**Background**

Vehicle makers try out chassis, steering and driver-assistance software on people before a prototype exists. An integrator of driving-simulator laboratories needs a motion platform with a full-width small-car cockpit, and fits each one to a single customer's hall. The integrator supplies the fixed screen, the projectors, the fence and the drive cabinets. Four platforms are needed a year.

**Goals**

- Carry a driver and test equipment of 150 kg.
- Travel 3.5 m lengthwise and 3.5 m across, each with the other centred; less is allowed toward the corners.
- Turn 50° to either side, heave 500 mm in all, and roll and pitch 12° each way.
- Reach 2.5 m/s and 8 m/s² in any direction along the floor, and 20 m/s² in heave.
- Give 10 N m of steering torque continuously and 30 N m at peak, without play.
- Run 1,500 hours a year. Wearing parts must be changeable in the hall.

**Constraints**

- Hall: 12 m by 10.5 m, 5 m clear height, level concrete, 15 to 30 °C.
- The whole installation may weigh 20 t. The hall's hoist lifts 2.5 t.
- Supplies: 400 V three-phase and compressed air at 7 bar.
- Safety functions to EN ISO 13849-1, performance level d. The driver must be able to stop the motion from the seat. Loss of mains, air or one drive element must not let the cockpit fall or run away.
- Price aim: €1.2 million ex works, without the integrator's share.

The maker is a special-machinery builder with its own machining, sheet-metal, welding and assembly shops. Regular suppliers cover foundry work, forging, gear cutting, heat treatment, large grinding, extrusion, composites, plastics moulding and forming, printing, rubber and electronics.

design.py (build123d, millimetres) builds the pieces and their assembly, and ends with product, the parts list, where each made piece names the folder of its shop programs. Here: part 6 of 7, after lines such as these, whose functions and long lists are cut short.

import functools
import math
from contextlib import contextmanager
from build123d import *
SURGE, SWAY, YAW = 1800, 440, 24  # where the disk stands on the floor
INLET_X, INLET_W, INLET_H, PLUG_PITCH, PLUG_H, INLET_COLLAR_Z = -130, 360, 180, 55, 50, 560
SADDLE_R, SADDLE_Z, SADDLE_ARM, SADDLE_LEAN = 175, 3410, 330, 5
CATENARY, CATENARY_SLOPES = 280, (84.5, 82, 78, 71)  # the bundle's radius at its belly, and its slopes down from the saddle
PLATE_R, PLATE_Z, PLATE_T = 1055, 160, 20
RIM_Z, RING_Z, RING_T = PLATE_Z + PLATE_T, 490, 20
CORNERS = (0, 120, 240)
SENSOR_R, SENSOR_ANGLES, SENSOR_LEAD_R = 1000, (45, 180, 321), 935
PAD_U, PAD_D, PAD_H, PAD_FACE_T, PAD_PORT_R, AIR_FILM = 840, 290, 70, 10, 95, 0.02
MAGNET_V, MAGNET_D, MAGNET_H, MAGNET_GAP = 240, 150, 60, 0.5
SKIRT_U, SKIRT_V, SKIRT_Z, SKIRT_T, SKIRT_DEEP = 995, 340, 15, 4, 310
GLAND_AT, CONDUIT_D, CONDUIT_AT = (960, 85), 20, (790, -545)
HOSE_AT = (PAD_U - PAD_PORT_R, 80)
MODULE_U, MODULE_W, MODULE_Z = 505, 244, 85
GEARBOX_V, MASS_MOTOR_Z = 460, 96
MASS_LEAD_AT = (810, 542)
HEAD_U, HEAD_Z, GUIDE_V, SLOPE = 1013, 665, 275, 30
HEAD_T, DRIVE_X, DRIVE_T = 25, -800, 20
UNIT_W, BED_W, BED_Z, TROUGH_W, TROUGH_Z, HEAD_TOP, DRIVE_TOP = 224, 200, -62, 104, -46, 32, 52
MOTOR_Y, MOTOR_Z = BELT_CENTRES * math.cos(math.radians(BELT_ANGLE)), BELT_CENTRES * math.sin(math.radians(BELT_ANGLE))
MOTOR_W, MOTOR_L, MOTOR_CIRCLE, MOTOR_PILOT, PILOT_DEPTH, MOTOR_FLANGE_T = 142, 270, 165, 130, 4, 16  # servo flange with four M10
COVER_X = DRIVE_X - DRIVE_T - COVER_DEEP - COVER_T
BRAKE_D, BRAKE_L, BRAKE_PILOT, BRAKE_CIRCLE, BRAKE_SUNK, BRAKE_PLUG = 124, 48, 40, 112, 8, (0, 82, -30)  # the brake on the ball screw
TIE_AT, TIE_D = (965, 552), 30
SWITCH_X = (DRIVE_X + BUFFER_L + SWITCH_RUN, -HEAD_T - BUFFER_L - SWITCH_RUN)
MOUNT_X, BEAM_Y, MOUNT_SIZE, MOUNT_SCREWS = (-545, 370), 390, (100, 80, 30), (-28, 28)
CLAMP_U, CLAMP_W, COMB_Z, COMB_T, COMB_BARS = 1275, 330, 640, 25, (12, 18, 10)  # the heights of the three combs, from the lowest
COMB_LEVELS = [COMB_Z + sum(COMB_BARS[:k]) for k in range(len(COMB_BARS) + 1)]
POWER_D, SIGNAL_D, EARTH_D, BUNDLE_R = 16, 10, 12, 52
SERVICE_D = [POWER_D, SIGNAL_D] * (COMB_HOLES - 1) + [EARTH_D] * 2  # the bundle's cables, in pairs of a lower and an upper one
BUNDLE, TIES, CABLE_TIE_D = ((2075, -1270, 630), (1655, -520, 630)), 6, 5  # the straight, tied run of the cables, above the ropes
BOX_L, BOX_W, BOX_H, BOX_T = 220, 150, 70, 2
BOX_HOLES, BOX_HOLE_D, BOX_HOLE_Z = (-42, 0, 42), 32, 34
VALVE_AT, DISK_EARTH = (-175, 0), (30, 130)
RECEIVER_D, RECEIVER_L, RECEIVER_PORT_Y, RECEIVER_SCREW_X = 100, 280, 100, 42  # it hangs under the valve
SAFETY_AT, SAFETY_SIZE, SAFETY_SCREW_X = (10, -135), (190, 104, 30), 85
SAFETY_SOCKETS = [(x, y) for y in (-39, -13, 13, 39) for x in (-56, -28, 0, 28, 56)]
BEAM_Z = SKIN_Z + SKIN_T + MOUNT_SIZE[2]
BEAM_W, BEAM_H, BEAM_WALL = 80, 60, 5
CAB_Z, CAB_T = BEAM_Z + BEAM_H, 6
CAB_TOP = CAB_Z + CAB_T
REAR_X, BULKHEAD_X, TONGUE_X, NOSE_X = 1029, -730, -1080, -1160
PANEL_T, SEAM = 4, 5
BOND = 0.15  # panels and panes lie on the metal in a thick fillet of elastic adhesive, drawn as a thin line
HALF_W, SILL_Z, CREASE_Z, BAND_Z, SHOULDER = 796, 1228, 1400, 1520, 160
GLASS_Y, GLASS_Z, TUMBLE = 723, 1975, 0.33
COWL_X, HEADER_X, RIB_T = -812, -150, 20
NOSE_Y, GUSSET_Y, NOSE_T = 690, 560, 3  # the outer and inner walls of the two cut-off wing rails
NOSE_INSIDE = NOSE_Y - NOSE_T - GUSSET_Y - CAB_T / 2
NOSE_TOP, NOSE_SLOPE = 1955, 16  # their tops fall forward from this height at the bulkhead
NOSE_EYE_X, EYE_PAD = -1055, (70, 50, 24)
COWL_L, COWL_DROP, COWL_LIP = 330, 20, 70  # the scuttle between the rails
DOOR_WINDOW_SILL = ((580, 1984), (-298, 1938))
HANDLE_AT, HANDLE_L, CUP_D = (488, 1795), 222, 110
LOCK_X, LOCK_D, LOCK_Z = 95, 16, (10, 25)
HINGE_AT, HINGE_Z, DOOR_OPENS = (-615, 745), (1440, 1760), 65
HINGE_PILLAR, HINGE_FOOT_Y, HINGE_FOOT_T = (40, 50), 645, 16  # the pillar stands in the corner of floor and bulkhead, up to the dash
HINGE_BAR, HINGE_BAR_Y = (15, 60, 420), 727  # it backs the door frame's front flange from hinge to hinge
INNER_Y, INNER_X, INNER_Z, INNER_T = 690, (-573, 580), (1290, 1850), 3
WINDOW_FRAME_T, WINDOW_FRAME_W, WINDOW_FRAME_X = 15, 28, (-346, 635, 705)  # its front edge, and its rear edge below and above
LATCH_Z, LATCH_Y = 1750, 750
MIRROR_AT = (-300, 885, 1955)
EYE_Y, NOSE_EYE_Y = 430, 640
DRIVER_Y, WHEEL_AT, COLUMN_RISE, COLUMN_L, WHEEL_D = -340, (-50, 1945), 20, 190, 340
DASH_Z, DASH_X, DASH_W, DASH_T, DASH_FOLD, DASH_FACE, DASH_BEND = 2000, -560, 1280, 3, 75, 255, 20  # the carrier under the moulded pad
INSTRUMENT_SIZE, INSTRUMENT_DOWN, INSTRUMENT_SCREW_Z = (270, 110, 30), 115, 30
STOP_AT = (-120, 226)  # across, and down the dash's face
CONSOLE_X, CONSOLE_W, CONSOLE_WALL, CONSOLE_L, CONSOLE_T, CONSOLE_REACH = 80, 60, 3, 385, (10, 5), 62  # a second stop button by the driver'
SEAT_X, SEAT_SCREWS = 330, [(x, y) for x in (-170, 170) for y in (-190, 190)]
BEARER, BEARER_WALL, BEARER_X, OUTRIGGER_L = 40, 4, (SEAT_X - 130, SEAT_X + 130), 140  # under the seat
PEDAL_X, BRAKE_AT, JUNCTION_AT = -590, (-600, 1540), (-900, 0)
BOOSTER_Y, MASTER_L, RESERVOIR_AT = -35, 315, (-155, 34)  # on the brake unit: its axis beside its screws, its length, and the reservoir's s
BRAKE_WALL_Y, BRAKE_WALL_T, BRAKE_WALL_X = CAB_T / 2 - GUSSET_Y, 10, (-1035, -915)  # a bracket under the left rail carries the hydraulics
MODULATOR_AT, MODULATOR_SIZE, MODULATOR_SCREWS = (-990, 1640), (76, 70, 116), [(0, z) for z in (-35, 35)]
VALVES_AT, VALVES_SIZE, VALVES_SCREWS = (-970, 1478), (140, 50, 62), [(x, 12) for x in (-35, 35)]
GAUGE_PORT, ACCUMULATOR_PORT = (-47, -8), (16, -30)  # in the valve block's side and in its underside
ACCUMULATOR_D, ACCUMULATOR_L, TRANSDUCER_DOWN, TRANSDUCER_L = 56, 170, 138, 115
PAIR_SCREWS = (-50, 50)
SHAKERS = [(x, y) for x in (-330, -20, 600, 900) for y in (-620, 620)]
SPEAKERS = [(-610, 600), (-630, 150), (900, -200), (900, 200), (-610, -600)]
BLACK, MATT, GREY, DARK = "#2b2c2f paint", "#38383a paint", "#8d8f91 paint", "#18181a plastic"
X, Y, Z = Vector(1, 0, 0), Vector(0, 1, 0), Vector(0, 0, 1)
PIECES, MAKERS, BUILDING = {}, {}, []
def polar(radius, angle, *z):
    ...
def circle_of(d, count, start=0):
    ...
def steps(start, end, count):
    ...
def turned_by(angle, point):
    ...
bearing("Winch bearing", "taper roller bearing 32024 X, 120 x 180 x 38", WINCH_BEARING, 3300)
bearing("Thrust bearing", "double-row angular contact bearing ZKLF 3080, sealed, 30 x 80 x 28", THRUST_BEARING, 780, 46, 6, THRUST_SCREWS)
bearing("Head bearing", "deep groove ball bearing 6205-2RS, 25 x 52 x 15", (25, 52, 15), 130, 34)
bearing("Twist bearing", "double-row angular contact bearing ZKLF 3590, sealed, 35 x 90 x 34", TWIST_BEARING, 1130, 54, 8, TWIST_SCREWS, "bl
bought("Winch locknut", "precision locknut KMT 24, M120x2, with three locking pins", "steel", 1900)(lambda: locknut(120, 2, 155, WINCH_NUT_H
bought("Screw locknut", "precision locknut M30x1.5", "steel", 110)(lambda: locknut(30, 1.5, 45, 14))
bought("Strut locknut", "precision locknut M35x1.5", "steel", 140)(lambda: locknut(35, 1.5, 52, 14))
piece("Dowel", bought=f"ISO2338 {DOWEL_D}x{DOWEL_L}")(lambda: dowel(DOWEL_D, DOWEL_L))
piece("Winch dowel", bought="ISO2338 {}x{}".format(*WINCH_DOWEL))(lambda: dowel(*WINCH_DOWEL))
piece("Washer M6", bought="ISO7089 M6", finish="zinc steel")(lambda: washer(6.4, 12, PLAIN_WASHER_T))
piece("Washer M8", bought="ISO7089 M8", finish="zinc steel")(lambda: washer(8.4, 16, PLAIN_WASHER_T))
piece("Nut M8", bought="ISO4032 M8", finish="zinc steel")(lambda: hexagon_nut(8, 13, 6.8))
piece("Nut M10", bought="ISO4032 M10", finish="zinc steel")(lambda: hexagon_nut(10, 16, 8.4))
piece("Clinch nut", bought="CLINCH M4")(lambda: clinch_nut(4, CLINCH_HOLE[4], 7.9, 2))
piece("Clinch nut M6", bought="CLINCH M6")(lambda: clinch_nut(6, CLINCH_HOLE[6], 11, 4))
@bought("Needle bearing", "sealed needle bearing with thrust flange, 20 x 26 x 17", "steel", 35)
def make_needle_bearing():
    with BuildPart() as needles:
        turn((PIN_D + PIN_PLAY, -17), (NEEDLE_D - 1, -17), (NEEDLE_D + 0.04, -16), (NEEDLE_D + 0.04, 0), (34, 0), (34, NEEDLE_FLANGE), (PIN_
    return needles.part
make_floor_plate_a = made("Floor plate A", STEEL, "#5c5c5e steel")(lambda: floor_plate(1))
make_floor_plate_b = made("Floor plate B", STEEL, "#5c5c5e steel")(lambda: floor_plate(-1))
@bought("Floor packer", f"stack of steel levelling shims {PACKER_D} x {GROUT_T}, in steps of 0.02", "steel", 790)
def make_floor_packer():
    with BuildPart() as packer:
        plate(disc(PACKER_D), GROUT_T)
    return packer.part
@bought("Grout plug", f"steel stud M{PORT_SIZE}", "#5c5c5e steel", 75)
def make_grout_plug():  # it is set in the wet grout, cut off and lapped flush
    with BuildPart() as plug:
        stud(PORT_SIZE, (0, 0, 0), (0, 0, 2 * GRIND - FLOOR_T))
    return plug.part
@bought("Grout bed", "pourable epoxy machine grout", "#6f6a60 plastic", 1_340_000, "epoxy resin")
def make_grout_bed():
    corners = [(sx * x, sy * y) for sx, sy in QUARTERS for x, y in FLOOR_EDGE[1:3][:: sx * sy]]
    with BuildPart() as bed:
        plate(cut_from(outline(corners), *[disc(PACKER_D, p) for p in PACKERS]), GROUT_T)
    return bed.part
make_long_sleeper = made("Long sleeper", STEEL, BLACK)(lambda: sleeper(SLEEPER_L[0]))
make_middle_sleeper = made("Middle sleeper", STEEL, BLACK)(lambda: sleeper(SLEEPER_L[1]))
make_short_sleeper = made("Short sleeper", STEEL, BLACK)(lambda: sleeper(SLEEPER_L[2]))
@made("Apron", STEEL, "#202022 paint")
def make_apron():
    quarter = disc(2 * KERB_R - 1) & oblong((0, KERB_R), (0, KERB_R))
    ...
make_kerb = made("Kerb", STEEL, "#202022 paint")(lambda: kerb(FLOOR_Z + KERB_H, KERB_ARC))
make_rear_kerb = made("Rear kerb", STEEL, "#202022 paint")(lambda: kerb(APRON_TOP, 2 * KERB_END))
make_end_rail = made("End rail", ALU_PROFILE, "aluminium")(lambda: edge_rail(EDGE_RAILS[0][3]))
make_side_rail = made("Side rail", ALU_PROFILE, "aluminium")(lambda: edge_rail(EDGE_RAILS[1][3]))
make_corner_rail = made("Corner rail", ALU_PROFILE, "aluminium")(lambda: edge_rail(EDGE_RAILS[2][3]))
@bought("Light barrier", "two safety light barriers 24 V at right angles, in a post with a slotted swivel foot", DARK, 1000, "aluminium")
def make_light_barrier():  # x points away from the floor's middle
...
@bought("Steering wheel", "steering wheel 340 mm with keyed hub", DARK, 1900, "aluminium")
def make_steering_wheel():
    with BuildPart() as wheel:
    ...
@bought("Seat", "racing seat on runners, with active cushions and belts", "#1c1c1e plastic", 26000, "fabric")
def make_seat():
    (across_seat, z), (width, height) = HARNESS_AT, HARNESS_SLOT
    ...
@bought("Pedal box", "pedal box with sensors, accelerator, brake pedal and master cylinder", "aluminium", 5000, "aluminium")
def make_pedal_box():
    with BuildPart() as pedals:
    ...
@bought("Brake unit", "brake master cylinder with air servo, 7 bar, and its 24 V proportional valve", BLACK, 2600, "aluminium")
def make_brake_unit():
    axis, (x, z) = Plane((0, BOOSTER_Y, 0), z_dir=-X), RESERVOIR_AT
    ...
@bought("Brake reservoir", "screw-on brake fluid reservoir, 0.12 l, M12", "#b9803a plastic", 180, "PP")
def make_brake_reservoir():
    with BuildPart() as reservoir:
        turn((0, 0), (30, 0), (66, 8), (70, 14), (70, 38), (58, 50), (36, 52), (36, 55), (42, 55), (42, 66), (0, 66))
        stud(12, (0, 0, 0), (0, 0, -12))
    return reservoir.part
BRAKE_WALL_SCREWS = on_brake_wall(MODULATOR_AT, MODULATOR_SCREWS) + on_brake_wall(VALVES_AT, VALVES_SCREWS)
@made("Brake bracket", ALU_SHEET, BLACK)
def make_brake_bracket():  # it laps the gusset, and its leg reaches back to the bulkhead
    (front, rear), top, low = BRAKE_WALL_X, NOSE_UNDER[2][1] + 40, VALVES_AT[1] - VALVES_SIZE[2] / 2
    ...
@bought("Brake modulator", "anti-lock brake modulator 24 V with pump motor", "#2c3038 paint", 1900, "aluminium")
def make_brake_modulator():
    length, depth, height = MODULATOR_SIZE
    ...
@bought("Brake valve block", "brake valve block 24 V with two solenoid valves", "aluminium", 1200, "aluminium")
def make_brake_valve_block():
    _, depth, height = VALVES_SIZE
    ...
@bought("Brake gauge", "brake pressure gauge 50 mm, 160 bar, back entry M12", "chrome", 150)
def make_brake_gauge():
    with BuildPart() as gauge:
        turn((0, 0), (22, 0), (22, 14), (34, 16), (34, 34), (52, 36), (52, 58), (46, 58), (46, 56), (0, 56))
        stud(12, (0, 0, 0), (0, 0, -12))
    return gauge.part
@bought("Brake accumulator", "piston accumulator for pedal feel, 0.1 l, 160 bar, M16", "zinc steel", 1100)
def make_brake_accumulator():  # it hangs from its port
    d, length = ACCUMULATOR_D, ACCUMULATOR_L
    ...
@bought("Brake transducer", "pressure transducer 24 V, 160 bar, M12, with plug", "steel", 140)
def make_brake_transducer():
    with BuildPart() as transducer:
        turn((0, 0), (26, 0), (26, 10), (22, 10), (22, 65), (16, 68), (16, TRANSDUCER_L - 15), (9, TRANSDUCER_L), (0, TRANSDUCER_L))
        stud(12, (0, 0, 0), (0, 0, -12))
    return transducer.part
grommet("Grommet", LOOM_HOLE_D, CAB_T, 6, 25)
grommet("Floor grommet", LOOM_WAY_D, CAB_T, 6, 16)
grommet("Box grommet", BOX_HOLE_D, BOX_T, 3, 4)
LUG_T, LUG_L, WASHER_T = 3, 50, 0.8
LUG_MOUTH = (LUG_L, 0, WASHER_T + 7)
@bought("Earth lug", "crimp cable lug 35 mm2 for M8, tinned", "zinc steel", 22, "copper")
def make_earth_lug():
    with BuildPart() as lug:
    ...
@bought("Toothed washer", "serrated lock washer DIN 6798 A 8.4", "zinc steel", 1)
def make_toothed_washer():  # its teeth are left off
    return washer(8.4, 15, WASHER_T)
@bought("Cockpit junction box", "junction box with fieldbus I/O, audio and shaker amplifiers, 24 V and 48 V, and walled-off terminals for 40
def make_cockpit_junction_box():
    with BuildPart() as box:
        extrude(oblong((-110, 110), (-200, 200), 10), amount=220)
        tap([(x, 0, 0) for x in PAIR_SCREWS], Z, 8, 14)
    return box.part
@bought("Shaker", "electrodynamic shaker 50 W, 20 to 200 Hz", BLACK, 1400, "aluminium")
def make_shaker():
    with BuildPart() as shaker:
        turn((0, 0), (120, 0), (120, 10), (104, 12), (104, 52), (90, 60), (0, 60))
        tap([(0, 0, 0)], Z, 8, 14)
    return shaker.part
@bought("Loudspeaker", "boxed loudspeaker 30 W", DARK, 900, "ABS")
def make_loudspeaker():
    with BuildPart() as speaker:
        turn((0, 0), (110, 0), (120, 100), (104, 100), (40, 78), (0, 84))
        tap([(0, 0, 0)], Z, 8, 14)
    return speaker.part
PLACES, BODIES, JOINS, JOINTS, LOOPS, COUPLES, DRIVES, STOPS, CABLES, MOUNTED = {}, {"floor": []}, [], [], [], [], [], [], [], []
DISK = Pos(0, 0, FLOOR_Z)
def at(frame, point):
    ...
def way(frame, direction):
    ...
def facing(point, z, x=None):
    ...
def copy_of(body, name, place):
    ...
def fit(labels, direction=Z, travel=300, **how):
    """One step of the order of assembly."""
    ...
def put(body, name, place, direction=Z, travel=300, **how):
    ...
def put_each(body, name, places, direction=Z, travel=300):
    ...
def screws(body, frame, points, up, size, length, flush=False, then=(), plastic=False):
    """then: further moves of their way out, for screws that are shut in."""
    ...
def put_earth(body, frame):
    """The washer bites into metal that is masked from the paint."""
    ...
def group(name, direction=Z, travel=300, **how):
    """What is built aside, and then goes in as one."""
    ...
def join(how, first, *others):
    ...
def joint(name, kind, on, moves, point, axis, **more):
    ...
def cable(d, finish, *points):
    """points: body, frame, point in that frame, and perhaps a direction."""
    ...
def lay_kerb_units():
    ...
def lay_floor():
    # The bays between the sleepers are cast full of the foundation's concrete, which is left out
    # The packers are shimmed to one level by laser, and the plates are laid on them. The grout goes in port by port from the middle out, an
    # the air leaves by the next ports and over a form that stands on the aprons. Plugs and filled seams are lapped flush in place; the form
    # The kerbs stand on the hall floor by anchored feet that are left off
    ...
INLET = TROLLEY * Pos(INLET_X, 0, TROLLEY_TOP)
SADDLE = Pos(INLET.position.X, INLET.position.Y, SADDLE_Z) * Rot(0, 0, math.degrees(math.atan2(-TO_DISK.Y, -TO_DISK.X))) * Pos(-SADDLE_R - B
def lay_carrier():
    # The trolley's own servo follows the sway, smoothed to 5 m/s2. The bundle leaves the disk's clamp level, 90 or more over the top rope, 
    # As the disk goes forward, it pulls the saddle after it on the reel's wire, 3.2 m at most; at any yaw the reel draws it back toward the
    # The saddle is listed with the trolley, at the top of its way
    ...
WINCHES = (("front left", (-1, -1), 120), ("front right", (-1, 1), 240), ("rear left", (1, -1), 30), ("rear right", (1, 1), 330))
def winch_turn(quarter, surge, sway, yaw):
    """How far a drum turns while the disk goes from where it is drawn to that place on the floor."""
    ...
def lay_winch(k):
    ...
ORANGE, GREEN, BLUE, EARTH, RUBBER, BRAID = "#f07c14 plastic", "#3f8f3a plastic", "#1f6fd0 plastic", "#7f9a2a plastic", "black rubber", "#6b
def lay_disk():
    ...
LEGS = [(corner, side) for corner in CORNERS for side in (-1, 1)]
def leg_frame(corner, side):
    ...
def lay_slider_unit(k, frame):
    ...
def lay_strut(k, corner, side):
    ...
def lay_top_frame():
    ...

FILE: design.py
def lay_door(hand):
    side = "Right" if hand > 0 else "Left"
    door, out = f"{side.lower()} door", hand * Y
    flip = Pos() if hand > 0 else Rot(180, 0, 0)
    for z in HINGE_Z:
        hinge = DISK * Pos(HINGE_AT[0], hand * HINGE_AT[1], z) * flip
        leaves = fit([copy_of("cockpit", "Hinge post leaf", hinge), copy_of(door, "Hinge door leaf", hinge)], path=[[140, 0, 0], [0, hand * 300, 0]])
    screws("cockpit", DISK, [(HINGE_FOOT_X + HINGE_FOOT_T, hand * HINGE_FOOT_Y + y, z + dz) for z in HINGE_Z for y, dz in HINGE_FOOT_SCREWS], X, 8, 35)
    with group(f"{door} frame", out, 200):
        frame = put(door, f"{side} door frame", DISK)
        bar = DISK * Pos(INNER_X[0] + INNER_T + HINGE_BAR[0] / 2, hand * HINGE_BAR_Y, sum(HINGE_Z) / 2) * flip * facing((0, 0, -HINGE_BAR[2] / 2), X, Z)
        join("weld", frame, put(door, "Hinge bar", bar, X, 60))
        outward = Vector(0, hand, TUMBLE).normalized()
        glazing = DISK * facing(Vector(0, hand * GLASS_Y, GLASS_Z) - outward * BOND, outward, X)
        upper = put(door, f"{side} window frame", glazing, Z, 50)
        join("weld", frame, upper)
        join("glue", upper, put(door, "Door window", glazing * Pos(0, 0, -WINDOW_FRAME_T - BOND - PANEL_T / 2) * Rot(90 + 90 * hand, 0, 0), -out, 60))
        put(door, "Door latch", DISK * Pos(INNER_X[1], hand * LATCH_Y, LATCH_Z) * flip, X, 100)
        screws(door, DISK, [(INNER_X[1] - INNER_T, hand * LATCH_Y, LATCH_Z + dz) for dz in HINGE_SCREWS], -X, 8, 16)
    screws(door, DISK, [(INNER_X[0] + INNER_T + HINGE_BAR[0], hand * DOOR_HINGE_SCREW_Y, z + dz) for z in HINGE_Z for dz in HINGE_SCREWS], X, 8, 30)
    with group(f"{door} skin", out, 200):
        skin = put(door, f"{side} door", DISK)
        cup = DISK * facing((HANDLE_AT[0], hand * (HALF_W + PANEL_T + 0.1), HANDLE_AT[1]), out, X)
        handle = put(door, "Door handle", cup, out, 60)
        join("glue", handle, put(door, "Lock cap", cup * Pos(LOCK_X, 0), out, 30))
        join("glue", skin, frame, upper, handle, put(door, f"{side} mirror arm", DISK, out, 100))
        mirror = DISK * Pos(MIRROR_AT[0], hand * MIRROR_AT[1], MIRROR_AT[2]) * Rot(0, 0, -hand * 15)
        put(door, "Mirror display", mirror, out, 200)
        screws(door, mirror, [(0, 0, -8)], -Z, 6, 16, plastic=True)
    rear, front = (Vector(on_glass(hand, *p)) for p in DOOR_WINDOW_SILL)
    along = hand * (rear - front).normalized()
    sill = glazing * facing((rear + front) / 2 - WINDOW_FRAME_T * Z, along.cross(Z), along)
    join("glue", upper, put(door, "Waist seal", sill * Pos(0, 0, BOND), path=[list(way(sill, 20 * Z)), list(100 * out)]))
    # The hinges' friction holds a door open. Shut, it is locked on its striker, and the handle is only a pull; the latch's bolt isn't drawn
    joint(door, "hinge", "cockpit", door, at(DISK, (HINGE_AT[0], hand * HINGE_AT[1], sum(HINGE_Z) / 2)), hand * Z, range=[0, DOOR_OPENS], holds_by=leaves)


def instrument_frame():
    return DISK * DASH_FRONT * Pos(INSTRUMENT_SIZE[2] / 2, DRIVER_Y, -INSTRUMENT_DOWN)


DASH_BUTTON = DISK * DASH_FRONT * facing((0, STOP_AT[0], -STOP_AT[1]), X)
CONSOLE_BUTTON = (CONSOLE_X + CONSOLE_REACH, 0, CAB_TOP + CONSOLE_L + sum(CONSOLE_T))


def put_stop_button(place, panel):
    put("cockpit", "Stop button", place, way(place, Z), 60)
    put("cockpit", "Stop button nut", place * Pos(0, 0, -panel - 8), way(place, -Z), 60)


def nose_eye(hand):
    x, z = on_nose(NOSE_EYE_X)
    return DISK * Pos(x, hand * NOSE_EYE_Y, z)


BOOSTER = DISK * Pos(NOSE_ROOT, *BRAKE_AT)
MODULATOR, VALVES = (DISK * Pos(x, BRAKE_WALL_Y, z) for x, z in (MODULATOR_AT, VALVES_AT))
ACCUMULATOR = VALVES * Pos(*ACCUMULATOR_PORT, -VALVES_SIZE[2] / 2)
TRANSDUCER = ACCUMULATOR * facing((-ACCUMULATOR_D / 2 - 4, 0, -TRANSDUCER_DOWN), -X)


def lay_brake():
    cab = "cockpit"
    put(cab, "Brake modulator", MODULATOR, -Y, 200)
    with group("brake valves", -Y, 200):
        put(cab, "Brake valve block", VALVES)
        put(cab, "Brake gauge", VALVES * facing((GAUGE_PORT[0], -VALVES_SIZE[1], GAUGE_PORT[1]), -Y), -Y, 30)
        put(cab, "Brake accumulator", ACCUMULATOR, -Z, 30)
        put(cab, "Brake transducer", TRANSDUCER, -X, 30)
    screws(cab, DISK, BRAKE_WALL_SCREWS, Y, 8, 25)
    with group("brake unit", -Y, 200):
        put(cab, "Brake unit", BOOSTER)
        put(cab, "Brake reservoir", BOOSTER * Pos(RESERVOIR_AT[0], BOOSTER_Y, RESERVOIR_AT[1]), Z, 30)
    screws(cab, DISK, [(BULKHEAD_X, *p) for p in BRAKE_HOLES], X, 8, 16)


def lay_cockpit():
    cab, deck, column = "cockpit", DISK * Pos(0, 0, CAB_TOP), DISK * COLUMN.location
    with group("cockpit shell", Z, 300):
        floor = put(cab, "Cockpit floor", DISK * Pos(0, 0, CAB_Z))
        beams = put_each(cab, "Cockpit beam", [DISK * Pos(BEAM_X, y, BEAM_Z + BEAM_H / 2) for y in (-BEAM_Y, BEAM_Y)], -Z)
        bulkhead, hoop = put(cab, "Bulkhead", DISK), put(cab, "Pillar hoop", DISK * HOOP.location)
        skirt, closure = put(cab, "Rear skirt", DISK, X), put(cab, "Rear closure", DISK, X)
        join("weld", floor, *beams, bulkhead, hoop, skirt)
        join("weld", skirt, closure)
        sills = put_each(cab, "Sill", [deck * Pos(0, 0, RIB_T / 2) * Rot(a, 0, 0) for a in (0, 180)], Z, 50)
        join("weld", floor, *sills)
        for x in BEARER_X:
            under = DISK * Pos(x, -BEAM_Y, CAB_Z - BEARER / 2)
            inner, outer = (put(cab, name, under * Rot(0, 0, a) * Pos(BEAM_W / 2, 0), -Z) for name, a in (("Seat bearer", 90), ("Seat outrigger", -90)))
            join("weld", inner, floor, *beams)
            join("weld", outer, floor, beams[0])
        for brace in put_each(cab, "Bulkhead brace", [DISK * Pos(0, y) for y in (-BEAM_Y, BEAM_Y)], -X):
            join("weld", brace, floor, bulkhead)
        gussets = put_each(cab, "Nose gusset", [DISK * Pos(0, y) for y in (-GUSSET_Y, GUSSET_Y)], -X)
        cheeks = put_each(cab, "Column cheek", [DISK * Pos(0, DRIVER_Y + side * (COLUMN_W + COLUMN_T) / 2) for side in (-1, 1)], X, 100)
        join("weld", put(cab, "Column plate", column, way(column, Z), 100), *cheeks)
        cowl_rib = put(cab, "Cowl rib", DISK * rib_plane(COWL_X).location, rib_plane(COWL_X).y_dir, 100)
        join("weld", cowl_rib, *gussets)
        join("weld", put(cab, "Cowl", DISK * Pos(NOSE_ROOT, 0, NOSE_TOP - COWL_DROP) * Rot(0, -NOSE_SLOPE, 0), -X, 500), *gussets, bulkhead)
        for hand, name, gusset in zip((-1, 1), ("Left nose rail", "Right nose rail"), gussets):
            sole = put(cab, "Nose sole", DISK * Pos(0, hand * (NOSE_Y - NOSE_T - NOSE_INSIDE / 2)), hand * Y, 200)
            rail = put(cab, name, DISK, hand * Y, 200)
            join("weld", sole, rail, gusset)
            doubler = put(cab, "Nose doubler", DISK * Pos(0, hand * (NOSE_Y + CAB_T / 2)), hand * Y, 50)
            join("weld", rail, gusset, bulkhead, doubler, put(cab, "Eye pad", nose_eye(hand), Z, 50))
        join("weld", put(cab, "Brake bracket", DISK, -X, 500), gussets[0], bulkhead)
        pillars = put_each(cab, "Hinge pillar", [deck * facing((BULKHEAD_X + HINGE_PILLAR[0] / 2, y, 0), X, Z) for y in (-HINGE_FOOT_Y, HINGE_FOOT_Y)], X, 100)
        dash = put(cab, "Dash", DISK)
        for pillar in pillars:
            join("weld", pillar, floor, bulkhead, dash)
        join("weld", bulkhead, *gussets, *cheeks, dash)
        join("weld", dash, *cheeks)
        header = rib_plane(HEADER_X)
        header_rib = put(cab, "Header rib", DISK * header.location, header.y_dir, 100)
        screen_pillars = []
        for hand in (1, -1):
            front, rear = (DISK * plane.location for plane in cant_planes(hand))
            screen_pillars.append(put(cab, "Screen pillar", front, hand * Y, 250))
            join("weld", screen_pillars[-1], header_rib, cowl_rib)
            join("weld", put(cab, "Roof rail", rear, hand * Y, 250), header_rib, hoop)
        motor, shaft = fit([copy_of(cab, "Steering motor", column * Rot(0, 0, 180)), copy_of("steering wheel", "Steering shaft", column)], path=[list(way(column, -150 * Z)), list(way(column, -250 * Y))])
        for side, beyond in ((1, []), (-1, [-900 * Y])):
            screws(cab, column, [(*p, -12) for p in circle_of(STEERING_CIRCLE, 4, 45) if side * p[1] > 0], -Z, 8, 20, then=[way(column, side * 150 * Y), *beyond])
        panel = instrument_frame()
        put(cab, "Instrument display", panel, way(panel, X), 40)
        screws(cab, panel, [(-INSTRUMENT_SIZE[2] / 2 - DASH_T, y, INSTRUMENT_SCREW_Z) for y in PAIR_SCREWS], -X, 6, 12, then=[-300 * Z, -900 * Y], plastic=True)
        join("glue", dash, put(cab, "Dash pad", DISK * DASH_PAD.location, path=[list(30 * DASH_PAD.z_dir), [200, 0, 80], [400, 0, 60], [0, -1500, 0]]))
        join("glue", dash, put(cab, "Instrument hood", DISK * Pos(0, DRIVER_Y), Z, 400))
        put("steering wheel", "Steering wheel", column * Pos(0, 0, COLUMN_L), way(column, Z), 100)
        screws("steering wheel", column, [(0, 0, COLUMN_L - 30)], Z, 10, 35, then=[way(column, 60 * Z)])
        put(cab, "Grommet", DISK * facing((BULKHEAD_X - CAB_T, *LOOM_HOLE), X), X, 30)
        put(cab, "Floor grommet", deck * Pos(*LOOM_WAY, -CAB_T), Z, 30)
        put_earth(cab, deck * Pos(*CAB_EARTH, -CAB_T) * Rot(0, 180, 0))
        put(cab, "Nut M8", deck * Pos(CAB_EARTH), Z, 30)
        put_stop_button(DASH_BUTTON, DASH_T)
        for x, y in SHAKERS:
            put(cab, "Shaker", deck * Pos(x, y), path=[[0, 0, 80], *[[0, math.copysign(300, y), 0]] * (x < 0)])
        put_each(cab, "Loudspeaker", [deck * Pos(p) for p in SPEAKERS], Z, 80)
        screws(cab, deck, [(*p, -CAB_T) for p in SHAKERS], -Z, 8, 16)
        screws(cab, deck, [(*p, -CAB_T) for p in SPEAKERS], -Z, 8, 16, plastic=True)
        put(cab, "Cockpit junction box", deck * Pos(JUNCTION_AT), -X, 400)
        screws(cab, deck, [(*p, -CAB_T) for p in JUNCTION_HOLES], -Z, 8, 16)
        lay_brake()
        latch = (LATCH_Z - CAB_TOP) / HOOP.y_dir.Z
        put_each(cab, "Striker", [DISK * HOOP.location * facing((y, latch, -RIB_T / 2), -Z) for y in (-LATCH_Y, LATCH_Y)], -HOOP.z_dir, 40)
        join("glue", closure, put(cab, "Rear window", DISK, -X, 60), put(cab, "Rear window seal", DISK, X, 30))
        sides = []
        for hand, name in ((1, "Right side"), (-1, "Left side")):
            with group(name.lower(), hand * Y, 400):
                sides.append(put(cab, name, DISK))
                normal = Vector(0, hand, TUMBLE).normalized()
                pane = facing(Vector(0, hand * GLASS_Y, GLASS_Z) - normal * (PANEL_T / 2 + 0.1), -hand * normal, X)
                join("glue", sides[-1], put(cab, "Quarter window", DISK * pane, -hand * Y, 60))
        for side, sill, pillar in zip(sides, sills, screen_pillars):
            join("glue", side, sill, skirt, closure, hoop, pillar, header_rib)
        put(cab, "Rear view display", DISK * header.location * facing((0, 2, RIB_T / 2), Y, Z), header.z_dir, 40)
        join("glue", put(cab, "Roof", DISK), closure, hoop, header_rib)
        screen = chord(*SCREEN_SPAN)
        join("glue", put(cab, "Windscreen", DISK * screen.location, screen.z_dir, 100), header_rib, cowl_rib)
        put_each(cab, "Eye bolt", [DISK * facing(p, HOOP.y_dir, HOOP.z_dir) for p in ROOF_EYES], HOOP.y_dir, 60)
        put_each(cab, "Eye bolt", [nose_eye(hand) * Pos(0, 0, EYE_PAD[2]) * Rot(0, 0, 90) for hand in (-1, 1)], Z, 60)
    for hand in (1, -1):
        screws(cab, DISK, [(x, y, BEAM_Z + BEAM_WALL) for x, y in MOUNT_HOLES if y * hand > 0], Z, 12, 30, then=[250 * Z, hand * 600 * Y])
    put(cab, "Pedal box", deck * Pos(PEDAL_X, DRIVER_Y + 60), path=[[300, 0, 0], [0, 0, 150], [0, -900, 0]])
    put(cab, "Seat", deck * Pos(SEAT_X, DRIVER_Y), path=[[0, 290, 0], [-160, 0, 0], [0, 0, 70], [0, -1300, 0]])
    with group("console", path=[[0, 0, 100], [0, 900, 0]]):
        foot = deck * Pos(CONSOLE_X, 0)
        ends = [put(cab, "Console foot", foot)]
        post = put(cab, "Console post", foot * Pos(0, 0, CONSOLE_T[0]) * Rot(0, -90, 0))
        join("weld", post, *ends, put(cab, "Console top", foot * Pos(0, 0, CONSOLE_T[0] + CONSOLE_L)))
        put_stop_button(DISK * Pos(CONSOLE_BUTTON), CONSOLE_T[1])
    screws(cab, deck, [(*p, -CAB_T) for p in PEDAL_HOLES + SEAT_HOLES], -Z, 8, 16)
    screws(cab, deck, [(*p, -CAB_T) for p in CONSOLE_HOLES], -Z, 8, 16, then=[-300 * Z, 1200 * Y])
    for hand in (1, -1):
        lay_door(hand)
    joint("steering", "hinge", cab, "steering wheel", column.position, way(column, Z), range=[-540, 540])
    DRIVES.append({"joint": "steering", "by": [motor, shaft], "rated": 12, "peak": 35, "speed": 1500, "brake": False})


def lay_out():
    lay_floor()
    lay_kerb_units()
    lay_carrier()
    for k in range(len(WINCHES)):
        lay_winch(k)
    # The disk is lowered by three hoist rings on a spreader. For work underneath, the ropes are slacked and it is raised 250 on its jack pads and set on stands.
    with group("disk", Z, 700):
        lay_disk()
        for k, leg in enumerate(LEGS, 1):
            lay_slider_unit(k, leg_frame(*leg))
        for k, leg in enumerate(LEGS, 1):
            lay_strut(k, *leg)
        lay_top_frame()
    lay_cockpit()
    lay_disk_cables()
    lay_cockpit_cables()

def copies(name):
    return [place * MAKERS[name]() for place in PLACES[name]]


def parts_list():
    threads = lambda name: {"threads": t} if "grams" in PIECES[name] and (t := MAKERS[name]().features["threads"]) else {}
    return {name: {**PIECES[name], **threads(name)} for name in PLACES}


def run(body, frame, *points):
    """Points of a cable on one body; a pair is a point and its direction."""
    return [(body, frame, *p) if len(tuple(p)) == 2 else (body, frame, p) for p in points]


TIED = Vector(BUNDLE[1]) - Vector(BUNDLE[0])


def in_bundle(frame, point, heading, right, slot):
    """A cable's place in the bundle's section at that point."""
    (side, up), heading = PACKING[slot], Vector(heading).normalized()
    return frame, Vector(point) + (side * right + up * right.cross(heading)) * POWER_D, heading


def service(slot, finish, *rest):
    """One of the bundle's cables: from its plug on the trolley, over the saddle, through its hole of the comb, and between the rear guides to the disk's middle."""
    column, row = divmod(slot, 2)
    side, up = PACKING[slot]
    rising = [(INLET, (PLUG_PITCH * side, -PLUG_PITCH * up, INLET_H + PLUG_H), Z), *[in_bundle(INLET, (0, 0, INLET_COLLAR_Z + dz), Z, X, slot) for dz in (-50, 50)]]
    r, first = SADDLE_R + BUNDLE_R, math.radians(CATENARY_SLOPES[0])
    over = [in_bundle(SADDLE, (r * math.cos(a), 0, r * math.sin(a)), (-math.sin(a), 0, math.cos(a)), Y, slot) for a in steps(0, math.pi / 2 + first, 3)]
    for a in map(math.radians, CATENARY_SLOPES[1:]):
        dx, dz = CATENARY * (math.asinh(math.tan(first)) - math.asinh(math.tan(a))), CATENARY * (1 / math.cos(first) - 1 / math.cos(a))
        over.append(in_bundle(SADDLE, (-r * math.sin(first) - dx, 0, r * math.cos(first) - dz), (-math.cos(a), 0, -math.sin(a)), Y, slot))
    hanging = [("disk", *in_bundle(DISK, p, TIED, TIED.cross(Z).normalized(), slot)) for p in BUNDLE]
    packed, v, z = Vector(0, side, up) * POWER_D, COMB_V[column], COMB_LEVELS[row + 1]
    clamp = [((CLAMP_U + 40, v, z), -X), ((CLAMP_U - 40, v, z), -X), ((TIE_AT[0] + 10, 0.85 * v, 600 + 16 * row), (-1, 0, -0.25)), ((850, 0.8 * v, 555 + 16 * row), (-1, 0, -0.7))]
    lane = [(packed + (700, 80, 370), (-1, 0, -0.8)), (packed + (520, 80, 300), -X), (packed + (270, 80, 340), (-1, 0, 0.2))]
    cable(SERVICE_D[slot], finish, *[("trolley", *p) for p in rising + over], *hanging, *run("disk", DISK, *clamp, *lane), *rest)


def middle(frame, point):
    """Where a cable crosses the disk's middle on its way to that point."""
    x, y, z = at(frame, point)
    return "disk", Pos(), (60 + 0.35 * x, 40 + 0.35 * y, z)


def terminal(end, hole, k):
    """From a plug on the pad control board out through a hole of its box."""
    y, z = BOX_HOLES[hole + 1] + 7 * (k % 3 - 1), RIM_Z + BOX_HOLE_Z - 4 + 7 * (k // 3)
    return run("disk", DISK, ((end * 52, 0.8 * y, RIM_Z + 24), (end, 0, 1)), ((end * (BOX_L / 2 - 10), y, z), end * X), ((end * (BOX_L / 2 + 8), y, z), end * X), ((end * 140, 1.1 * y, z + 45 + 8 * k), Z))


def socket(place):
    """Up out of a socket of the safety module."""
    return run("disk", DISK * Pos(*SAFETY_AT, RIM_Z + SAFETY_SIZE[2] + 25), ((*place, 0), Z), ((*place, 45), Z))


def backwards(points):
    return [(body, frame, p, *[-Vector(v) for v in heading]) for body, frame, p, *heading in points[::-1]]


NOSE_LOOP = ((-100, 20, 480), (-600, -30, 490), (-1000, -400, 545), (-1270, -450, 600), (-1320, -450, 780))
EARTH_LOOP_X, EARTH_LOOP_R, EARTH_LOOP_Z = -150, 75, (-130, -30)  # a spare turn before the cockpit's lug, so that the earth is the loom's last lead to go taut


def lay_disk_cables():
    deck, sockets = DISK * Pos(*VALVE_AT, RIM_Z), map(socket, SAFETY_SOCKETS)
    for t in steps(0.03, 0.97, TIES - 1):
        tie = DISK * facing(Vector(BUNDLE[0]) + TIED * t, TIED, TIED.cross(Z))
        cable(CABLE_TIE_D, DARK, *[("disk", tie, polar(BUNDLE_R + CABLE_TIE_D / 2, a, 0), polar(1, a + 90, 0)) for a in steps(0, 360, 8)])
    service(0, BLUE, *run("disk", deck, (130, 130, 160), ((0, RECEIVER_PORT_Y, 15), -Z)))
    cable(POWER_D, BLUE, *run("disk", deck, ((0, -RECEIVER_PORT_Y, 15), Z), ((0, -RECEIVER_PORT_Y + 25, 45), Y), ((0, -40, 36), Y)))
    service(1, "#c8c8c8 plastic", *run("disk", DISK, (40, 30, 400), (-120, 0, 340)), *run("disk", DISK, ((-146, 0, 262), -Z), ((-BOX_L / 2, 0, RIM_Z + BOX_HOLE_Z), X), ((-52, 0, RIM_Z + 24), (1, 0, -1))))
    for slot, finish in enumerate(("black rubber", "black rubber", "black rubber", GREEN), 2):
        shift = Vector(0, slot % 2 - 0.5, slot // 2 - 1.5) * 17
        rising = Vector(shift.Z, shift.Y, 0)
        loop = [shift + p for p in NOSE_LOOP[:-1]] + [rising + NOSE_LOOP[-1]]
        nose = [shift + (-1180, -460, 1000), (rising + (*LOOM_WAY, CAB_Z - 50), Z), (rising + (*LOOM_WAY, CAB_TOP + 30), Z), ((LOOM_WAY[0] + shift.Z, -200, CAB_TOP + 140 - shift.Y), Y)]
        if slot == 2:  # the steering motor's power keeps apart from the rest, and climbs over the floor's front edge
            nose = [(-1255, -470, 1000), (-1245, -475, 1180), (-1215, -430, 1290), (-1100, -250, 1330), ((JUNCTION_AT[0] - 110, -150, 1330), X)]
        to_cockpit = run("disk", DISK, *loop) + run("cockpit", DISK, *nose)
        if finish == GREEN:
            service(slot, finish, ("disk", DISK, (130, -40, 390)), *backwards(next(sockets)))
            cable(SIGNAL_D, finish, *next(sockets), ("disk", DISK, (50, -60, 420)), *to_cockpit)
        else:
            service(slot, finish, *to_cockpit)
    slot = 6
    for k, corner in enumerate(CORNERS):
        frame = DISK * Rot(0, 0, corner)
        for side in (-1, 1):
            unit = leg_frame(corner, side)
            for dv in (-20, 20):
                plug = (DRIVE_X + MOTOR_L - 115, MOTOR_Y + dv, MOTOR_Z + MOTOR_W / 2 + 17)
                approach = [(170, MOTOR_Y - GUIDE_V + dv, 385)] if side < 0 else [(135 - dv / 2, 280, 400), (205 - dv / 2, 440 + dv, 395)]
                service(slot, ORANGE, middle(frame, approach[0]), *run("disk", frame, *approach), *run("disk", unit, ((DRIVE_X + 25, plug[1], plug[2] + 6), X), (plug, X)))
                slot += 1
            switch = lambda x: (x, -BED_W / 2 - 5, -8)
            low, high = SWITCH_X
            cable(4, RUBBER, *run("disk", unit, (switch(high - 15), -X), ((high - 300, -BED_W / 2 - 5, -8), -X), (switch(low + 15), -X)))
            lead = run("disk", unit, ((DRIVE_X - 10, -BED_W / 2 - 22, 130), (0.4, 0, -1)), ((DRIVE_X + 18, -BED_W / 2 - 26, 25), -Z), (switch(DRIVE_X + 70), X), (switch(low - 15), X))
            cable(4, RUBBER, *next(sockets), ("disk", DISK, turned_by(corner, (130, side * 160 - 60, 365))), *lead)
            _, rise, back = BRAKE_PLUG
            lead = run("disk", unit, ((COVER_X + back, -side * 25, rise + 45), (0, side, -1)), ((COVER_X + back, 0, rise), -Z))
            cable(8, RUBBER, *next(sockets), ("disk", DISK, turned_by(corner, (110, side * 150, 350))), *lead)
        u, v = MASS_LEAD_AT
        for dz in (-18, 18):
            way_down = [(150, 300, 445 + dz / 2), (215, 500, 445 + dz / 2), (380, 610, 400 + dz / 2), (540, 595, 245 + dz / 2), ((u - 70, v, 228 + dz / 2), X), ((u + dz / 2, v, RIM_Z), -Z), ((u + dz / 2, v, PLATE_Z), -Z)]
            service(slot, ORANGE, middle(frame, way_down[0]), *run("disk", frame, *way_down, ((MODULE_U + MODULE_W / 2 + 290, v, MASS_MOTOR_Z + dz), X)))
            slot += 1
        u, v = HOSE_AT
        under = lambda du, dv: [(150, v + dv, 290 + du), (420, v + dv, 210 + du), (u - 90, v + dv, 235 + du), ((u + du, v + dv, RIM_Z + 5), -Z), ((u + du, v + dv, PLATE_Z - 5), -Z)]
        outlet = run("disk", deck, ((0, (0, 25, -25)[k], 80), Z), ((20, (0, 45, -45)[k], 130), (0.5, 0, 1)))
        cable(10, BLUE, *outlet, *run("disk", frame, *under(0, 0), ((u, 26, PAD_H + 20), -Y)))
        into_core = lambda side: [((PAD_U - 50, side * MAGNET_V, MAGNET_H + 10), -Z), ((PAD_U - 50, side * MAGNET_V, COIL[2] + MAGNET_GAP), -Z)]
        cable(6, RUBBER, *terminal(1, 1, k), *run("disk", frame, *under(0, 10), (u - 5, (v + MAGNET_V) / 2, 125), *into_core(1)))
        conduit = [((*CONDUIT_AT, RIM_Z + 10), -Z), ((*CONDUIT_AT, PLATE_Z - 10), -Z), ((GLAND_AT[0] - 30, -SKIRT_V - 130, GLAND_AT[1]), (1, 1, 0)), ((GLAND_AT[0], -SKIRT_V - 32, GLAND_AT[1]), Y)]
        cable(CONDUIT_D, RUBBER, *run("disk", frame, *conduit))
        lane = [(150, -300, 470), (250, -480, 440), (420, -560, 300), (700, -560, 235)]
        inside = [((GLAND_AT[0], 25 - SKIRT_V, GLAND_AT[1]), Y), ((PAD_U + 50, -MAGNET_V + 55, 100), -X)]
        cable(6, RUBBER, *terminal(1, -1, k), middle(frame, lane[0]), *run("disk", frame, *lane, *conduit, *inside, (PAD_U - 40, -MAGNET_V + 45, 100), *into_core(-1)))
        lane = run("disk", frame, (130, 300, 475), (200, 510, 475), (370, 630, 400))
        lane.append(("disk", DISK, (Vector(turned_by(corner, lane[-1][2][:2])) + Vector(polar(SENSOR_LEAD_R, SENSOR_ANGLES[k]))) / 2 + (RIM_Z + 30) * Z))
        down = run("disk", DISK * Rot(0, 0, SENSOR_ANGLES[k]), ((SENSOR_LEAD_R, 0, RIM_Z), -Z), ((SENSOR_LEAD_R, 0, PLATE_Z - 20), -Z), ((SENSOR_R - 18, 0, 55), X))
        cable(5, RUBBER, *next(sockets), ("disk", DISK, (60, 20 * k - 20, 420)), *lane, *down)
    service(slot, EARTH, *run("disk", DISK * Pos(*DISK_EARTH, RIM_Z), (140, 0, 70), (LUG_MOUTH, -X)))
    lug = DISK * Pos(*CAB_EARTH, CAB_Z - LUG_MOUTH[2])
    spare = [(Vector(EARTH_LOOP_X, EARTH_LOOP_R) + polar(EARTH_LOOP_R, a, z), polar(1, a + 90, 0.2)) for a, z in zip(steps(-90, 270, 4), steps(*EARTH_LOOP_Z, 4))]
    service(slot + 1, EARTH, *run("disk", DISK, *[Vector(p) + 24 * Y for p in NOSE_LOOP]), *run("cockpit", lug, (-230, 34, -210), *spare, ((-LUG_L, 0, 0), X)))
    cable(5, RUBBER, *terminal(-1, 1, 4)[:3], *run("disk", deck, ((25, 30, 37), -X)))
    cable(4, RUBBER, *next(sockets), *run("disk", deck, (70, -70, 110), ((25, -20, 37), -X)))
    for end, hole in ((1, 0), (-1, -1)):  # each bank of magnets has a cable of its own
        cable(5, RUBBER, *terminal(end, hole, 4), ("disk", DISK, (end * 90, -70, 340)), *backwards(next(sockets)))


def lay_cockpit_cables():
    low, slots = CAB_TOP + 14, iter(range(25))

    def lead(d, *points):
        across_hole, up = divmod(next(slots), 5)
        y, z = LOOM_HOLE[0] + 12 * (across_hole - 1.5), LOOM_HOLE[1] + 12 * (up - 2)
        cable(d, RUBBER, *run("cockpit", DISK, ((JUNCTION_AT[0] + 110, y, z), X), ((BULKHEAD_X + 25, y, z), X)), *points)

    cab = lambda *points: run("cockpit", DISK, *points)
    motor = DISK * COLUMN.location * Rot(0, 0, 180)
    for dx in (-20, 20):
        lead(10, *cab((-600, -90, 1480 + dx), (-430, DRIVER_Y - dx, 1600)), *run("cockpit", motor, ((dx, 175, -60), Z), ((dx, 128, -18), -Y), ((dx, 80, -75), -Z)))
    lead(6, *cab((-600, -110, 1600), (-470, -205, 1700), ((-462, -215, 1770), Z)), ("cockpit", instrument_frame(), (0, 120, 0), Z))
    lead(6, *cab((-640, -20, 1550), (-590, -100, 1700)), ("cockpit", DASH_BUTTON, (0, 0, -40), Z))
    lead(6, *cab((-400, 10, low + 10), ((0, 42, low + 10), X), ((CONSOLE_X + 30, 42, low + 10), X), ((CONSOLE_BUTTON[0], 0, low + 90), Z), ((*CONSOLE_BUTTON[:2], CONSOLE_BUTTON[2] - 40), Z)))
    lead(6, *cab((-640, -80, 1300), ((PEDAL_X, DRIVER_Y + 140, low), -Y)))
    lead(8, *cab((-400, -20, low), (0, -60, low), ((SEAT_X - 210, DRIVER_Y + 190, low + 30), X)))
    header = DISK * rib_plane(HEADER_X).location * facing((0, 2, RIB_T / 2), Y, Z)
    lead(5, *cab((-620, 300, 1600), (-450, 520, 1690), ((-330, 610, 1950), Z), (-280, 580, 2150), (-130, 420, 2225)), ("cockpit", header, (75, 125, -80), -Y))
    for x, y in SPEAKERS:
        run_up = [((-500, 0, low + 50), X), (-425, 0.4 * y, low + 20), (-470, 0.95 * y, low + 10)] if x < 0 else [(-300, 60 + y / 20, low), (700, 60 + y / 20, low)]
        lead(5, *cab(*run_up, (x + (56 if x < 0 else -56), y, low + 10)))
    for hand, door in ((-1, "left door"), (1, "right door")):
        row = [x for x, y in SHAKERS if y * hand > 0]
        lead(6, *cab(((-450, hand * 20, low + 40), X), ((row[0], hand * 300, low + 10), hand * Y), ((row[0], hand * (SHAKERS[1][1] - 52), low + 15), hand * Y)))
        for a, b in zip(row, row[1:]):
            cable(6, RUBBER, *cab(((a + 52, hand * SHAKERS[1][1], low + 15), X), ((b - 52, hand * SHAKERS[1][1], low + 15), X)))
        hinge = cab((-660, hand * 120, 1480), (-660, hand * 520, 1540))
        lead(5, *hinge, *run(door, DISK, (-520, hand * 670, 1600), (-420, hand * 672, 1900), ((-390, hand * 722, 2000), hand * Y), ((MIRROR_AT[0] - 22, hand * 865, 2000), (1, hand * 0.3, 0))))
        lead(5, *hinge, *run(door, DISK, ((-500, hand * 675, 1580), X), ((0, hand * 678, 1690), X), ((540, hand * 678, 1740), X), ((INNER_X[1] + 30, hand * (LATCH_Y - 30), LATCH_Z), hand * Y)))
    hose = [((PEDAL_X - 80, DRIVER_Y + 140, low), Y), (-690, -70, 1290), ((BULKHEAD_X, LOOM_HOLE[0] - 30, LOOM_HOLE[1]), -X), ((-765, -90, 1325), -Y), ((-765, -480, 1315), -Y)]
    cable(6, RUBBER, *cab(*hose, (-800, -575, 1370)), *run("cockpit", VALVES, ((VALVES_SIZE[0] / 2 + 50, -28, -25), (-1, 0, 1)), ((VALVES_SIZE[0] / 2, -28, -10), -X)))
    lay_brake_lines()


def lay_brake_lines():
    cab = lambda *points: run("cockpit", DISK, *points)
    front, block = -MODULATOR_SIZE[0] / 2, -VALVES_SIZE[0] / 2
    box = lambda x, z: ((x, -200, CAB_TOP + z), -Y)
    # Braided hoses: two circuits from the master cylinder to the modulator, and one on to the valve block
    for y, reach, back in ((-52, 130, 10), (-22, 135, 30)):
        loop = run("cockpit", MODULATOR, ((front, y, 45), -X), ((front - reach, y, 15), -Z))
        cable(9, BRAID, *loop, ("cockpit", BOOSTER, (back - MASTER_L, BOOSTER_Y, 16), (0.7, 0, -1)))
    cable(9, BRAID, *run("cockpit", MODULATOR, ((front, -10, -35), -X), ((front - 65, -12, -90), -Z)), ("cockpit", VALVES, (block, -14, 16), X))
    # Leads from the junction box to the transducer, the valve block, the modulator and the air servo
    cable(6, RUBBER, *cab(box(-990, 90), (-1130, -470, 1310), (-1160, -560, 1309)), ("cockpit", TRANSDUCER, (0, 0, TRANSDUCER_L), -Z))
    cable(8, RUBBER, *cab(box(-990, 120), (-1150, -500, 1345), (-1120, -585, 1375), (-1040, -590, 1385)), ("cockpit", VALVES, (block + 25, -30, -VALVES_SIZE[2] / 2), Z))
    rising = [(-1080, -440, 1260), (-1120, -590, 1265), ((-1112, -618, 1370), Z), ((-1112, -618, 1660), Z)]
    cable(10, RUBBER, *cab(box(-990, 50), *rising), ("cockpit", MODULATOR, (front, 6 - MODULATOR_SIZE[1], 30), (1, 0, -0.6)))
    cable(6, RUBBER, *cab(box(-940, 170), (-925, -440, 1400), (-850, -600, 1400)), ("cockpit", BOOSTER, (-70, BOOSTER_Y, -52), Z))
    # Air for the servo comes from the valve on the disk, beside the loom
    outlet = run("disk", DISK * Pos(*VALVE_AT, RIM_Z), ((-45, 0, 37), -X), ((-85, 0, 90), Z), ((-130, -15, 260), (-1, 0, 1)))
    beside = run("disk", DISK, *[Vector(p) - 24 * Y for p in NOSE_LOOP[1:]])
    hanging = cab((-1250, -530, 1130), (-1190, -555, 1300), (-1085, -640, 1350), (-900, -650, 1345), (-800, -640, 1400))
    cable(8, BLUE, *outlet, *beside, *hanging, ("cockpit", BOOSTER, (-45, BOOSTER_Y, -52), Z))


def drive_to(surge, sway, yaw, legs):
    """Joint values for the disk at that place on the floor, with the drums turned to match."""
    move = {"surge and yaw.slide": surge - SURGE, "sway": sway - SWAY, "surge and yaw.turn": yaw - YAW}
    move |= {f"{name} winch": round(winch_turn(quarter, surge, sway, yaw), 1) for name, quarter, _ in WINCHES}
    return move | {f"leg {k}": s for k, s in enumerate(legs, 1)}


if __name__ == "__main__":
    lay_out()
    assembly = Compound(children=[
        *copies("Long sleeper"),  # Long sleeper
        *copies("Middle sleeper"),  # Middle sleeper
        *copies("Short sleeper"),  # Short sleeper
        *copies("Floor packer"),  # Floor packer
        *copies("Apron"),  # Apron
        *copies("Floor plate A"),  # Floor plate A
        *copies("Floor plate B"),  # Floor plate B
        *copies("Grout bed"),  # Grout bed
        *copies("Grout plug"),  # Grout plug
        *copies("Rear kerb"),  # Rear kerb
        *copies("Kerb"),  # Kerb
        *copies("End rail"),  # End rail
        *copies("Side rail"),  # Side rail
        *copies("Corner rail"),  # Corner rail
        *copies("Light barrier"),  # Light barrier
        *copies("Scanner stand"),  # Scanner stand
        *copies("Position scanner"),  # Position scanner
        *copies("Scanner box"),  # Scanner box
        *copies("Dryer base"),  # Dryer base
        *copies("Air dryer"),  # Air dryer
        *copies("Washer M8"),  # Washer M8
        *copies("Trolley track"),  # Trolley track
        *copies("Trolley"),  # Trolley
        *copies("Service connector"),  # Service connector
        *copies("Mast plate"),  # Mast plate
        *copies("Mast"),  # Mast
        *copies("Spring reel"),  # Spring reel
        *copies("Cable saddle"),  # Cable saddle
        *copies("Winch base"),  # Winch base
        *copies("Winch side"),  # Winch side
        *copies("Winch deck"),  # Winch deck
        *copies("Toothed washer"),  # Toothed washer
        *copies("Earth lug"),  # Earth lug
        *copies("Winch reducer"),  # Winch reducer
        *copies("Reducer output"),  # Reducer output
        *copies("Reducer input"),  # Reducer input
        *copies("Winch motor"),  # Winch motor
        *copies("Winch motor shaft"),  # Winch motor shaft
        *copies("Winch dowel"),  # Winch dowel
        *copies("Winch housing"),  # Winch housing
        *copies("Winch bearing outer ring"),  # Winch bearing outer ring
        *copies("Winch bearing inner ring"),  # Winch bearing inner ring
        *copies("Winch spacer"),  # Winch spacer
        *copies("Winch seal"),  # Winch seal
        *copies("Winch shaft"),  # Winch shaft
        *copies("Winch locknut"),  # Winch locknut
        *copies("Drum hub"),  # Drum hub
        *copies("Drum spokes"),  # Drum spokes
        *copies("Drum shell"),  # Drum shell
        *copies("Drum groove bar"),  # Drum groove bar
        *copies("Rope anchor"),  # Rope anchor
        *copies("Drum clamp"),  # Drum clamp
        *copies("Drum cap"),  # Drum cap
        *copies("Guard wall"),  # Guard wall
        *copies("Rope keeper"),  # Rope keeper
        *copies("Guard lid"),  # Guard lid
        *copies("Guard lintel"),  # Guard lintel
        *copies("Guard rib"),  # Guard rib
        *copies("Disk bottom"),  # Disk bottom
        *copies("Rim end"),  # Rim end
        *copies("Rim right"),  # Rim right
        *copies("Rim left"),  # Rim left
        *copies("Post"),  # Post
        *copies("Rope post"),  # Rope post
        *copies("Jack pad"),  # Jack pad
        *copies("Brace"),  # Brace
        *copies("Pad beam"),  # Pad beam
        *copies("Pad skirt"),  # Pad skirt
        *copies("Clinch nut"),  # Clinch nut
        *copies("Wiper"),  # Wiper
        *copies("Conduit gland"),  # Conduit gland
        *copies("Conduit gland nut"),  # Conduit gland nut
        *copies("Ball pin"),  # Ball pin
        *copies("Pad face"),  # Pad face
        *copies("Air pad"),  # Air pad
        *copies("Pad wiper"),  # Pad wiper
        *copies("Air elbow"),  # Air elbow
        *copies("Magnet shim"),  # Magnet shim
        *copies("Skid shim"),  # Skid shim
        *copies("Magnet core"),  # Magnet core
        *copies("Magnet coil"),  # Magnet coil
        *copies("Magnet wiper"),  # Magnet wiper
        *copies("Skid"),  # Skid
        *copies("Compensator guide"),  # Compensator guide
        *copies("Compensator carriage"),  # Compensator carriage
        *copies("Compensator motor"),  # Compensator motor
        *copies("Shock absorber"),  # Shock absorber
        *copies("Mass plate"),  # Mass plate
        *copies("Mass cheek"),  # Mass cheek
        *copies("Floor sensor"),  # Floor sensor
        *copies("Washer M6"),  # Washer M6
        *copies("Control box"),  # Control box
        *copies("Standoff"),  # Standoff
        *copies("Box grommet"),  # Box grommet
        *copies("Pad control board"),  # Pad control board
        *copies("Control box lid"),  # Control box lid
        *copies("Air receiver"),  # Air receiver
        *copies("Safety module"),  # Safety module
        *copies("Air valve"),  # Air valve
        *copies("Guide shoe"),  # Guide shoe
        *copies("Rope clamp"),  # Rope clamp
        *copies("Top ring"),  # Top ring
        *copies("Dowel"),  # Dowel
        *copies("Clamp foot"),  # Clamp foot
        *copies("Clamp bed"),  # Clamp bed
        *copies("Clamp cheek"),  # Clamp cheek
        *copies("Clamp strap"),  # Clamp strap
        *copies("Outer comb"),  # Outer comb
        *copies("Middle comb"),  # Middle comb
        *copies("Top comb"),  # Top comb
        *copies("Clamp stay"),  # Clamp stay
        *copies("Guide foot"),  # Guide foot
        *copies("Guide cheek"),  # Guide cheek
        *copies("Guide tie"),  # Guide tie
        *copies("Guide bed"),  # Guide bed
        *copies("Rail"),  # Rail
        *copies("Rail block"),  # Rail block
        *copies("Limit switch"),  # Limit switch
        *copies("Drive plate"),  # Drive plate
        *copies("Buffer"),  # Buffer
        *copies("Ball screw"),  # Ball screw
        *copies("Ball nut"),  # Ball nut
        *copies("Nut housing"),  # Nut housing
        *copies("Thrust bearing outer ring"),  # Thrust bearing outer ring
        *copies("Thrust bearing inner ring"),  # Thrust bearing inner ring
        *copies("Screw locknut"),  # Screw locknut
        *copies("Head plate"),  # Head plate
        *copies("Head bearing outer ring"),  # Head bearing outer ring
        *copies("Head bearing inner ring"),  # Head bearing inner ring
        *copies("Slider"),  # Slider
        *copies("Needle bearing"),  # Needle bearing
        *copies("Leg motor"),  # Leg motor
        *copies("Leg motor shaft"),  # Leg motor shaft
        *copies("Nut M10"),  # Nut M10
        *copies("Screw pulley"),  # Screw pulley
        *copies("Motor pulley"),  # Motor pulley
        *copies("Set screw with thread lock"),  # Set screw with thread lock
        *copies("Toothed belt"),  # Toothed belt
        *copies("Belt cover"),  # Belt cover
        *copies("Screw brake"),  # Screw brake
        *copies("Screw brake hub"),  # Screw brake hub
        *copies("Cheek shim"),  # Cheek shim
        *copies("Strut tube"),  # Strut tube
        *copies("Pivot rod"),  # Pivot rod
        *copies("Twist bearing outer ring"),  # Twist bearing outer ring
        *copies("Twist bearing inner ring"),  # Twist bearing inner ring
        *copies("Strut locknut"),  # Strut locknut
        *copies("Gimbal ring"),  # Gimbal ring
        *copies("Cross pin"),  # Cross pin
        *copies("Head bracket"),  # Head bracket
        *copies("Trunnion pin"),  # Trunnion pin
        *copies("Frame deck"),  # Frame deck
        *copies("Cockpit mount"),  # Cockpit mount
        *copies("Corner block"),  # Corner block
        *copies("Frame web"),  # Frame web
        *copies("Frame rib"),  # Frame rib
        *copies("Frame belly"),  # Frame belly
        *copies("Clinch nut M6"),  # Clinch nut M6
        *copies("Frame strap"),  # Frame strap
        *copies("Cockpit floor"),  # Cockpit floor
        *copies("Cockpit beam"),  # Cockpit beam
        *copies("Bulkhead"),  # Bulkhead
        *copies("Pillar hoop"),  # Pillar hoop
        *copies("Rear skirt"),  # Rear skirt
        *copies("Rear closure"),  # Rear closure
        *copies("Sill"),  # Sill
        *copies("Seat bearer"),  # Seat bearer
        *copies("Seat outrigger"),  # Seat outrigger
        *copies("Bulkhead brace"),  # Bulkhead brace
        *copies("Nose gusset"),  # Nose gusset
        *copies("Column cheek"),  # Column cheek
        *copies("Column plate"),  # Column plate
        *copies("Cowl rib"),  # Cowl rib
        *copies("Cowl"),  # Cowl
        *copies("Nose sole"),  # Nose sole
        *copies("Left nose rail"),  # Left nose rail
        *copies("Right nose rail"),  # Right nose rail
        *copies("Nose doubler"),  # Nose doubler
        *copies("Eye pad"),  # Eye pad
        *copies("Brake bracket"),  # Brake bracket
        *copies("Hinge pillar"),  # Hinge pillar
        *copies("Dash"),  # Dash
        *copies("Dash pad"),  # Dash pad
        *copies("Instrument hood"),  # Instrument hood
        *copies("Header rib"),  # Header rib
        *copies("Screen pillar"),  # Screen pillar
        *copies("Roof rail"),  # Roof rail
        *copies("Steering motor"),  # Steering motor
        *copies("Steering shaft"),  # Steering shaft
        *copies("Instrument display"),  # Instrument display
        *copies("Steering wheel"),  # Steering wheel
        *copies("Grommet"),  # Grommet
        *copies("Floor grommet"),  # Floor grommet
        *copies("Nut M8"),  # Nut M8
        *copies("Stop button"),  # Stop button
        *copies("Stop button nut"),  # Stop button nut
        *copies("Shaker"),  # Shaker
        *copies("Loudspeaker"),  # Loudspeaker
        *copies("Cockpit junction box"),  # Cockpit junction box
        *copies("Brake unit"),  # Brake unit
        *copies("Brake reservoir"),  # Brake reservoir
        *copies("Brake modulator"),  # Brake modulator
        *copies("Brake valve block"),  # Brake valve block
        *copies("Brake gauge"),  # Brake gauge
        *copies("Brake accumulator"),  # Brake accumulator
        *copies("Brake transducer"),  # Brake transducer
        *copies("Striker"),  # Striker
        *copies("Rear window"),  # Rear window
        *copies("Rear window seal"),  # Rear window seal
        *copies("Right side"),  # Right side
        *copies("Quarter window"),  # Quarter window
        *copies("Left side"),  # Left side
        *copies("Rear view display"),  # Rear view display
        *copies("Roof"),  # Roof
        *copies("Windscreen"),  # Windscreen
        *copies("Eye bolt"),  # Eye bolt
        *copies("Pedal box"),  # Pedal box
        *copies("Seat"),  # Seat
        *copies("Console foot"),  # Console foot
        *copies("Console post"),  # Console post
        *copies("Console top"),  # Console top
        *copies("Hinge post leaf"),  # Hinge post leaf
        *copies("Hinge door leaf"),  # Hinge door leaf
        *copies("Right door frame"),  # Right door frame
        *copies("Hinge bar"),  # Hinge bar
        *copies("Right window frame"),  # Right window frame
        *copies("Door window"),  # Door window
        *copies("Door latch"),  # Door latch
        *copies("Right door"),  # Right door
        *copies("Door handle"),  # Door handle
        *copies("Lock cap"),  # Lock cap
        *copies("Right mirror arm"),  # Right mirror arm
        *copies("Mirror display"),  # Mirror display
        *copies("Waist seal"),  # Waist seal
        *copies("Left door frame"),  # Left door frame
        *copies("Left window frame"),  # Left window frame
        *copies("Left door"),  # Left door
        *copies("Left mirror arm"),  # Left mirror arm
        *copies("Screw M10x25 with thread lock"),  # Screw M10x25 with thread lock
        *copies("Screw M8x25"),  # Screw M8x25
        *copies("Screw M12x45"),  # Screw M12x45
        *copies("Screw M8x20 with thread lock"),  # Screw M8x20 with thread lock
        *copies("Screw M16x45"),  # Screw M16x45
        *copies("Screw M20x90"),  # Screw M20x90
        *copies("Screw M20x50 with thread lock"),  # Screw M20x50 with thread lock
        *copies("Screw M4x12"),  # Screw M4x12
        *copies("Screw M16x120"),  # Screw M16x120
        *copies("Screw M8x40"),  # Screw M8x40
        *copies("Screw M8x35"),  # Screw M8x35
        *copies("Countersunk screw M12x65"),  # Countersunk screw M12x65
        *copies("Screw M3x8"),  # Screw M3x8
        *copies("Screw M6x16"),  # Screw M6x16
        *copies("Screw M4x8 with thread lock"),  # Screw M4x8 with thread lock
        *copies("Screw M6x25 with nylon patch"),  # Screw M6x25 with nylon patch
        *copies("Screw M6x25"),  # Screw M6x25
        *copies("Screw M10x35"),  # Screw M10x35
        *copies("Countersunk screw M10x40"),  # Countersunk screw M10x40
        *copies("Countersunk screw M8x35"),  # Countersunk screw M8x35
        *copies("Countersunk screw M6x35"),  # Countersunk screw M6x35
        *copies("Screw M10x30"),  # Screw M10x30
        *copies("Countersunk screw M8x65"),  # Countersunk screw M8x65
        *copies("Screw M10x55"),  # Screw M10x55
        *copies("Screw M10x40"),  # Screw M10x40
        *copies("Screw M8x30"),  # Screw M8x30
        *copies("Screw M5x16"),  # Screw M5x16
        *copies("Screw M6x40"),  # Screw M6x40
        *copies("Screw M6x50"),  # Screw M6x50
        *copies("Screw M8x50"),  # Screw M8x50
        *copies("Screw M6x30"),  # Screw M6x30
        *copies("Screw M12x70"),  # Screw M12x70
        *copies("Screw M6x12 with nylon patch"),  # Screw M6x12 with nylon patch
        *copies("Screw M8x16 with thread lock"),  # Screw M8x16 with thread lock
        *copies("Screw M8x16 with nylon patch"),  # Screw M8x16 with nylon patch
        *copies("Screw M12x30 with thread lock"),  # Screw M12x30 with thread lock
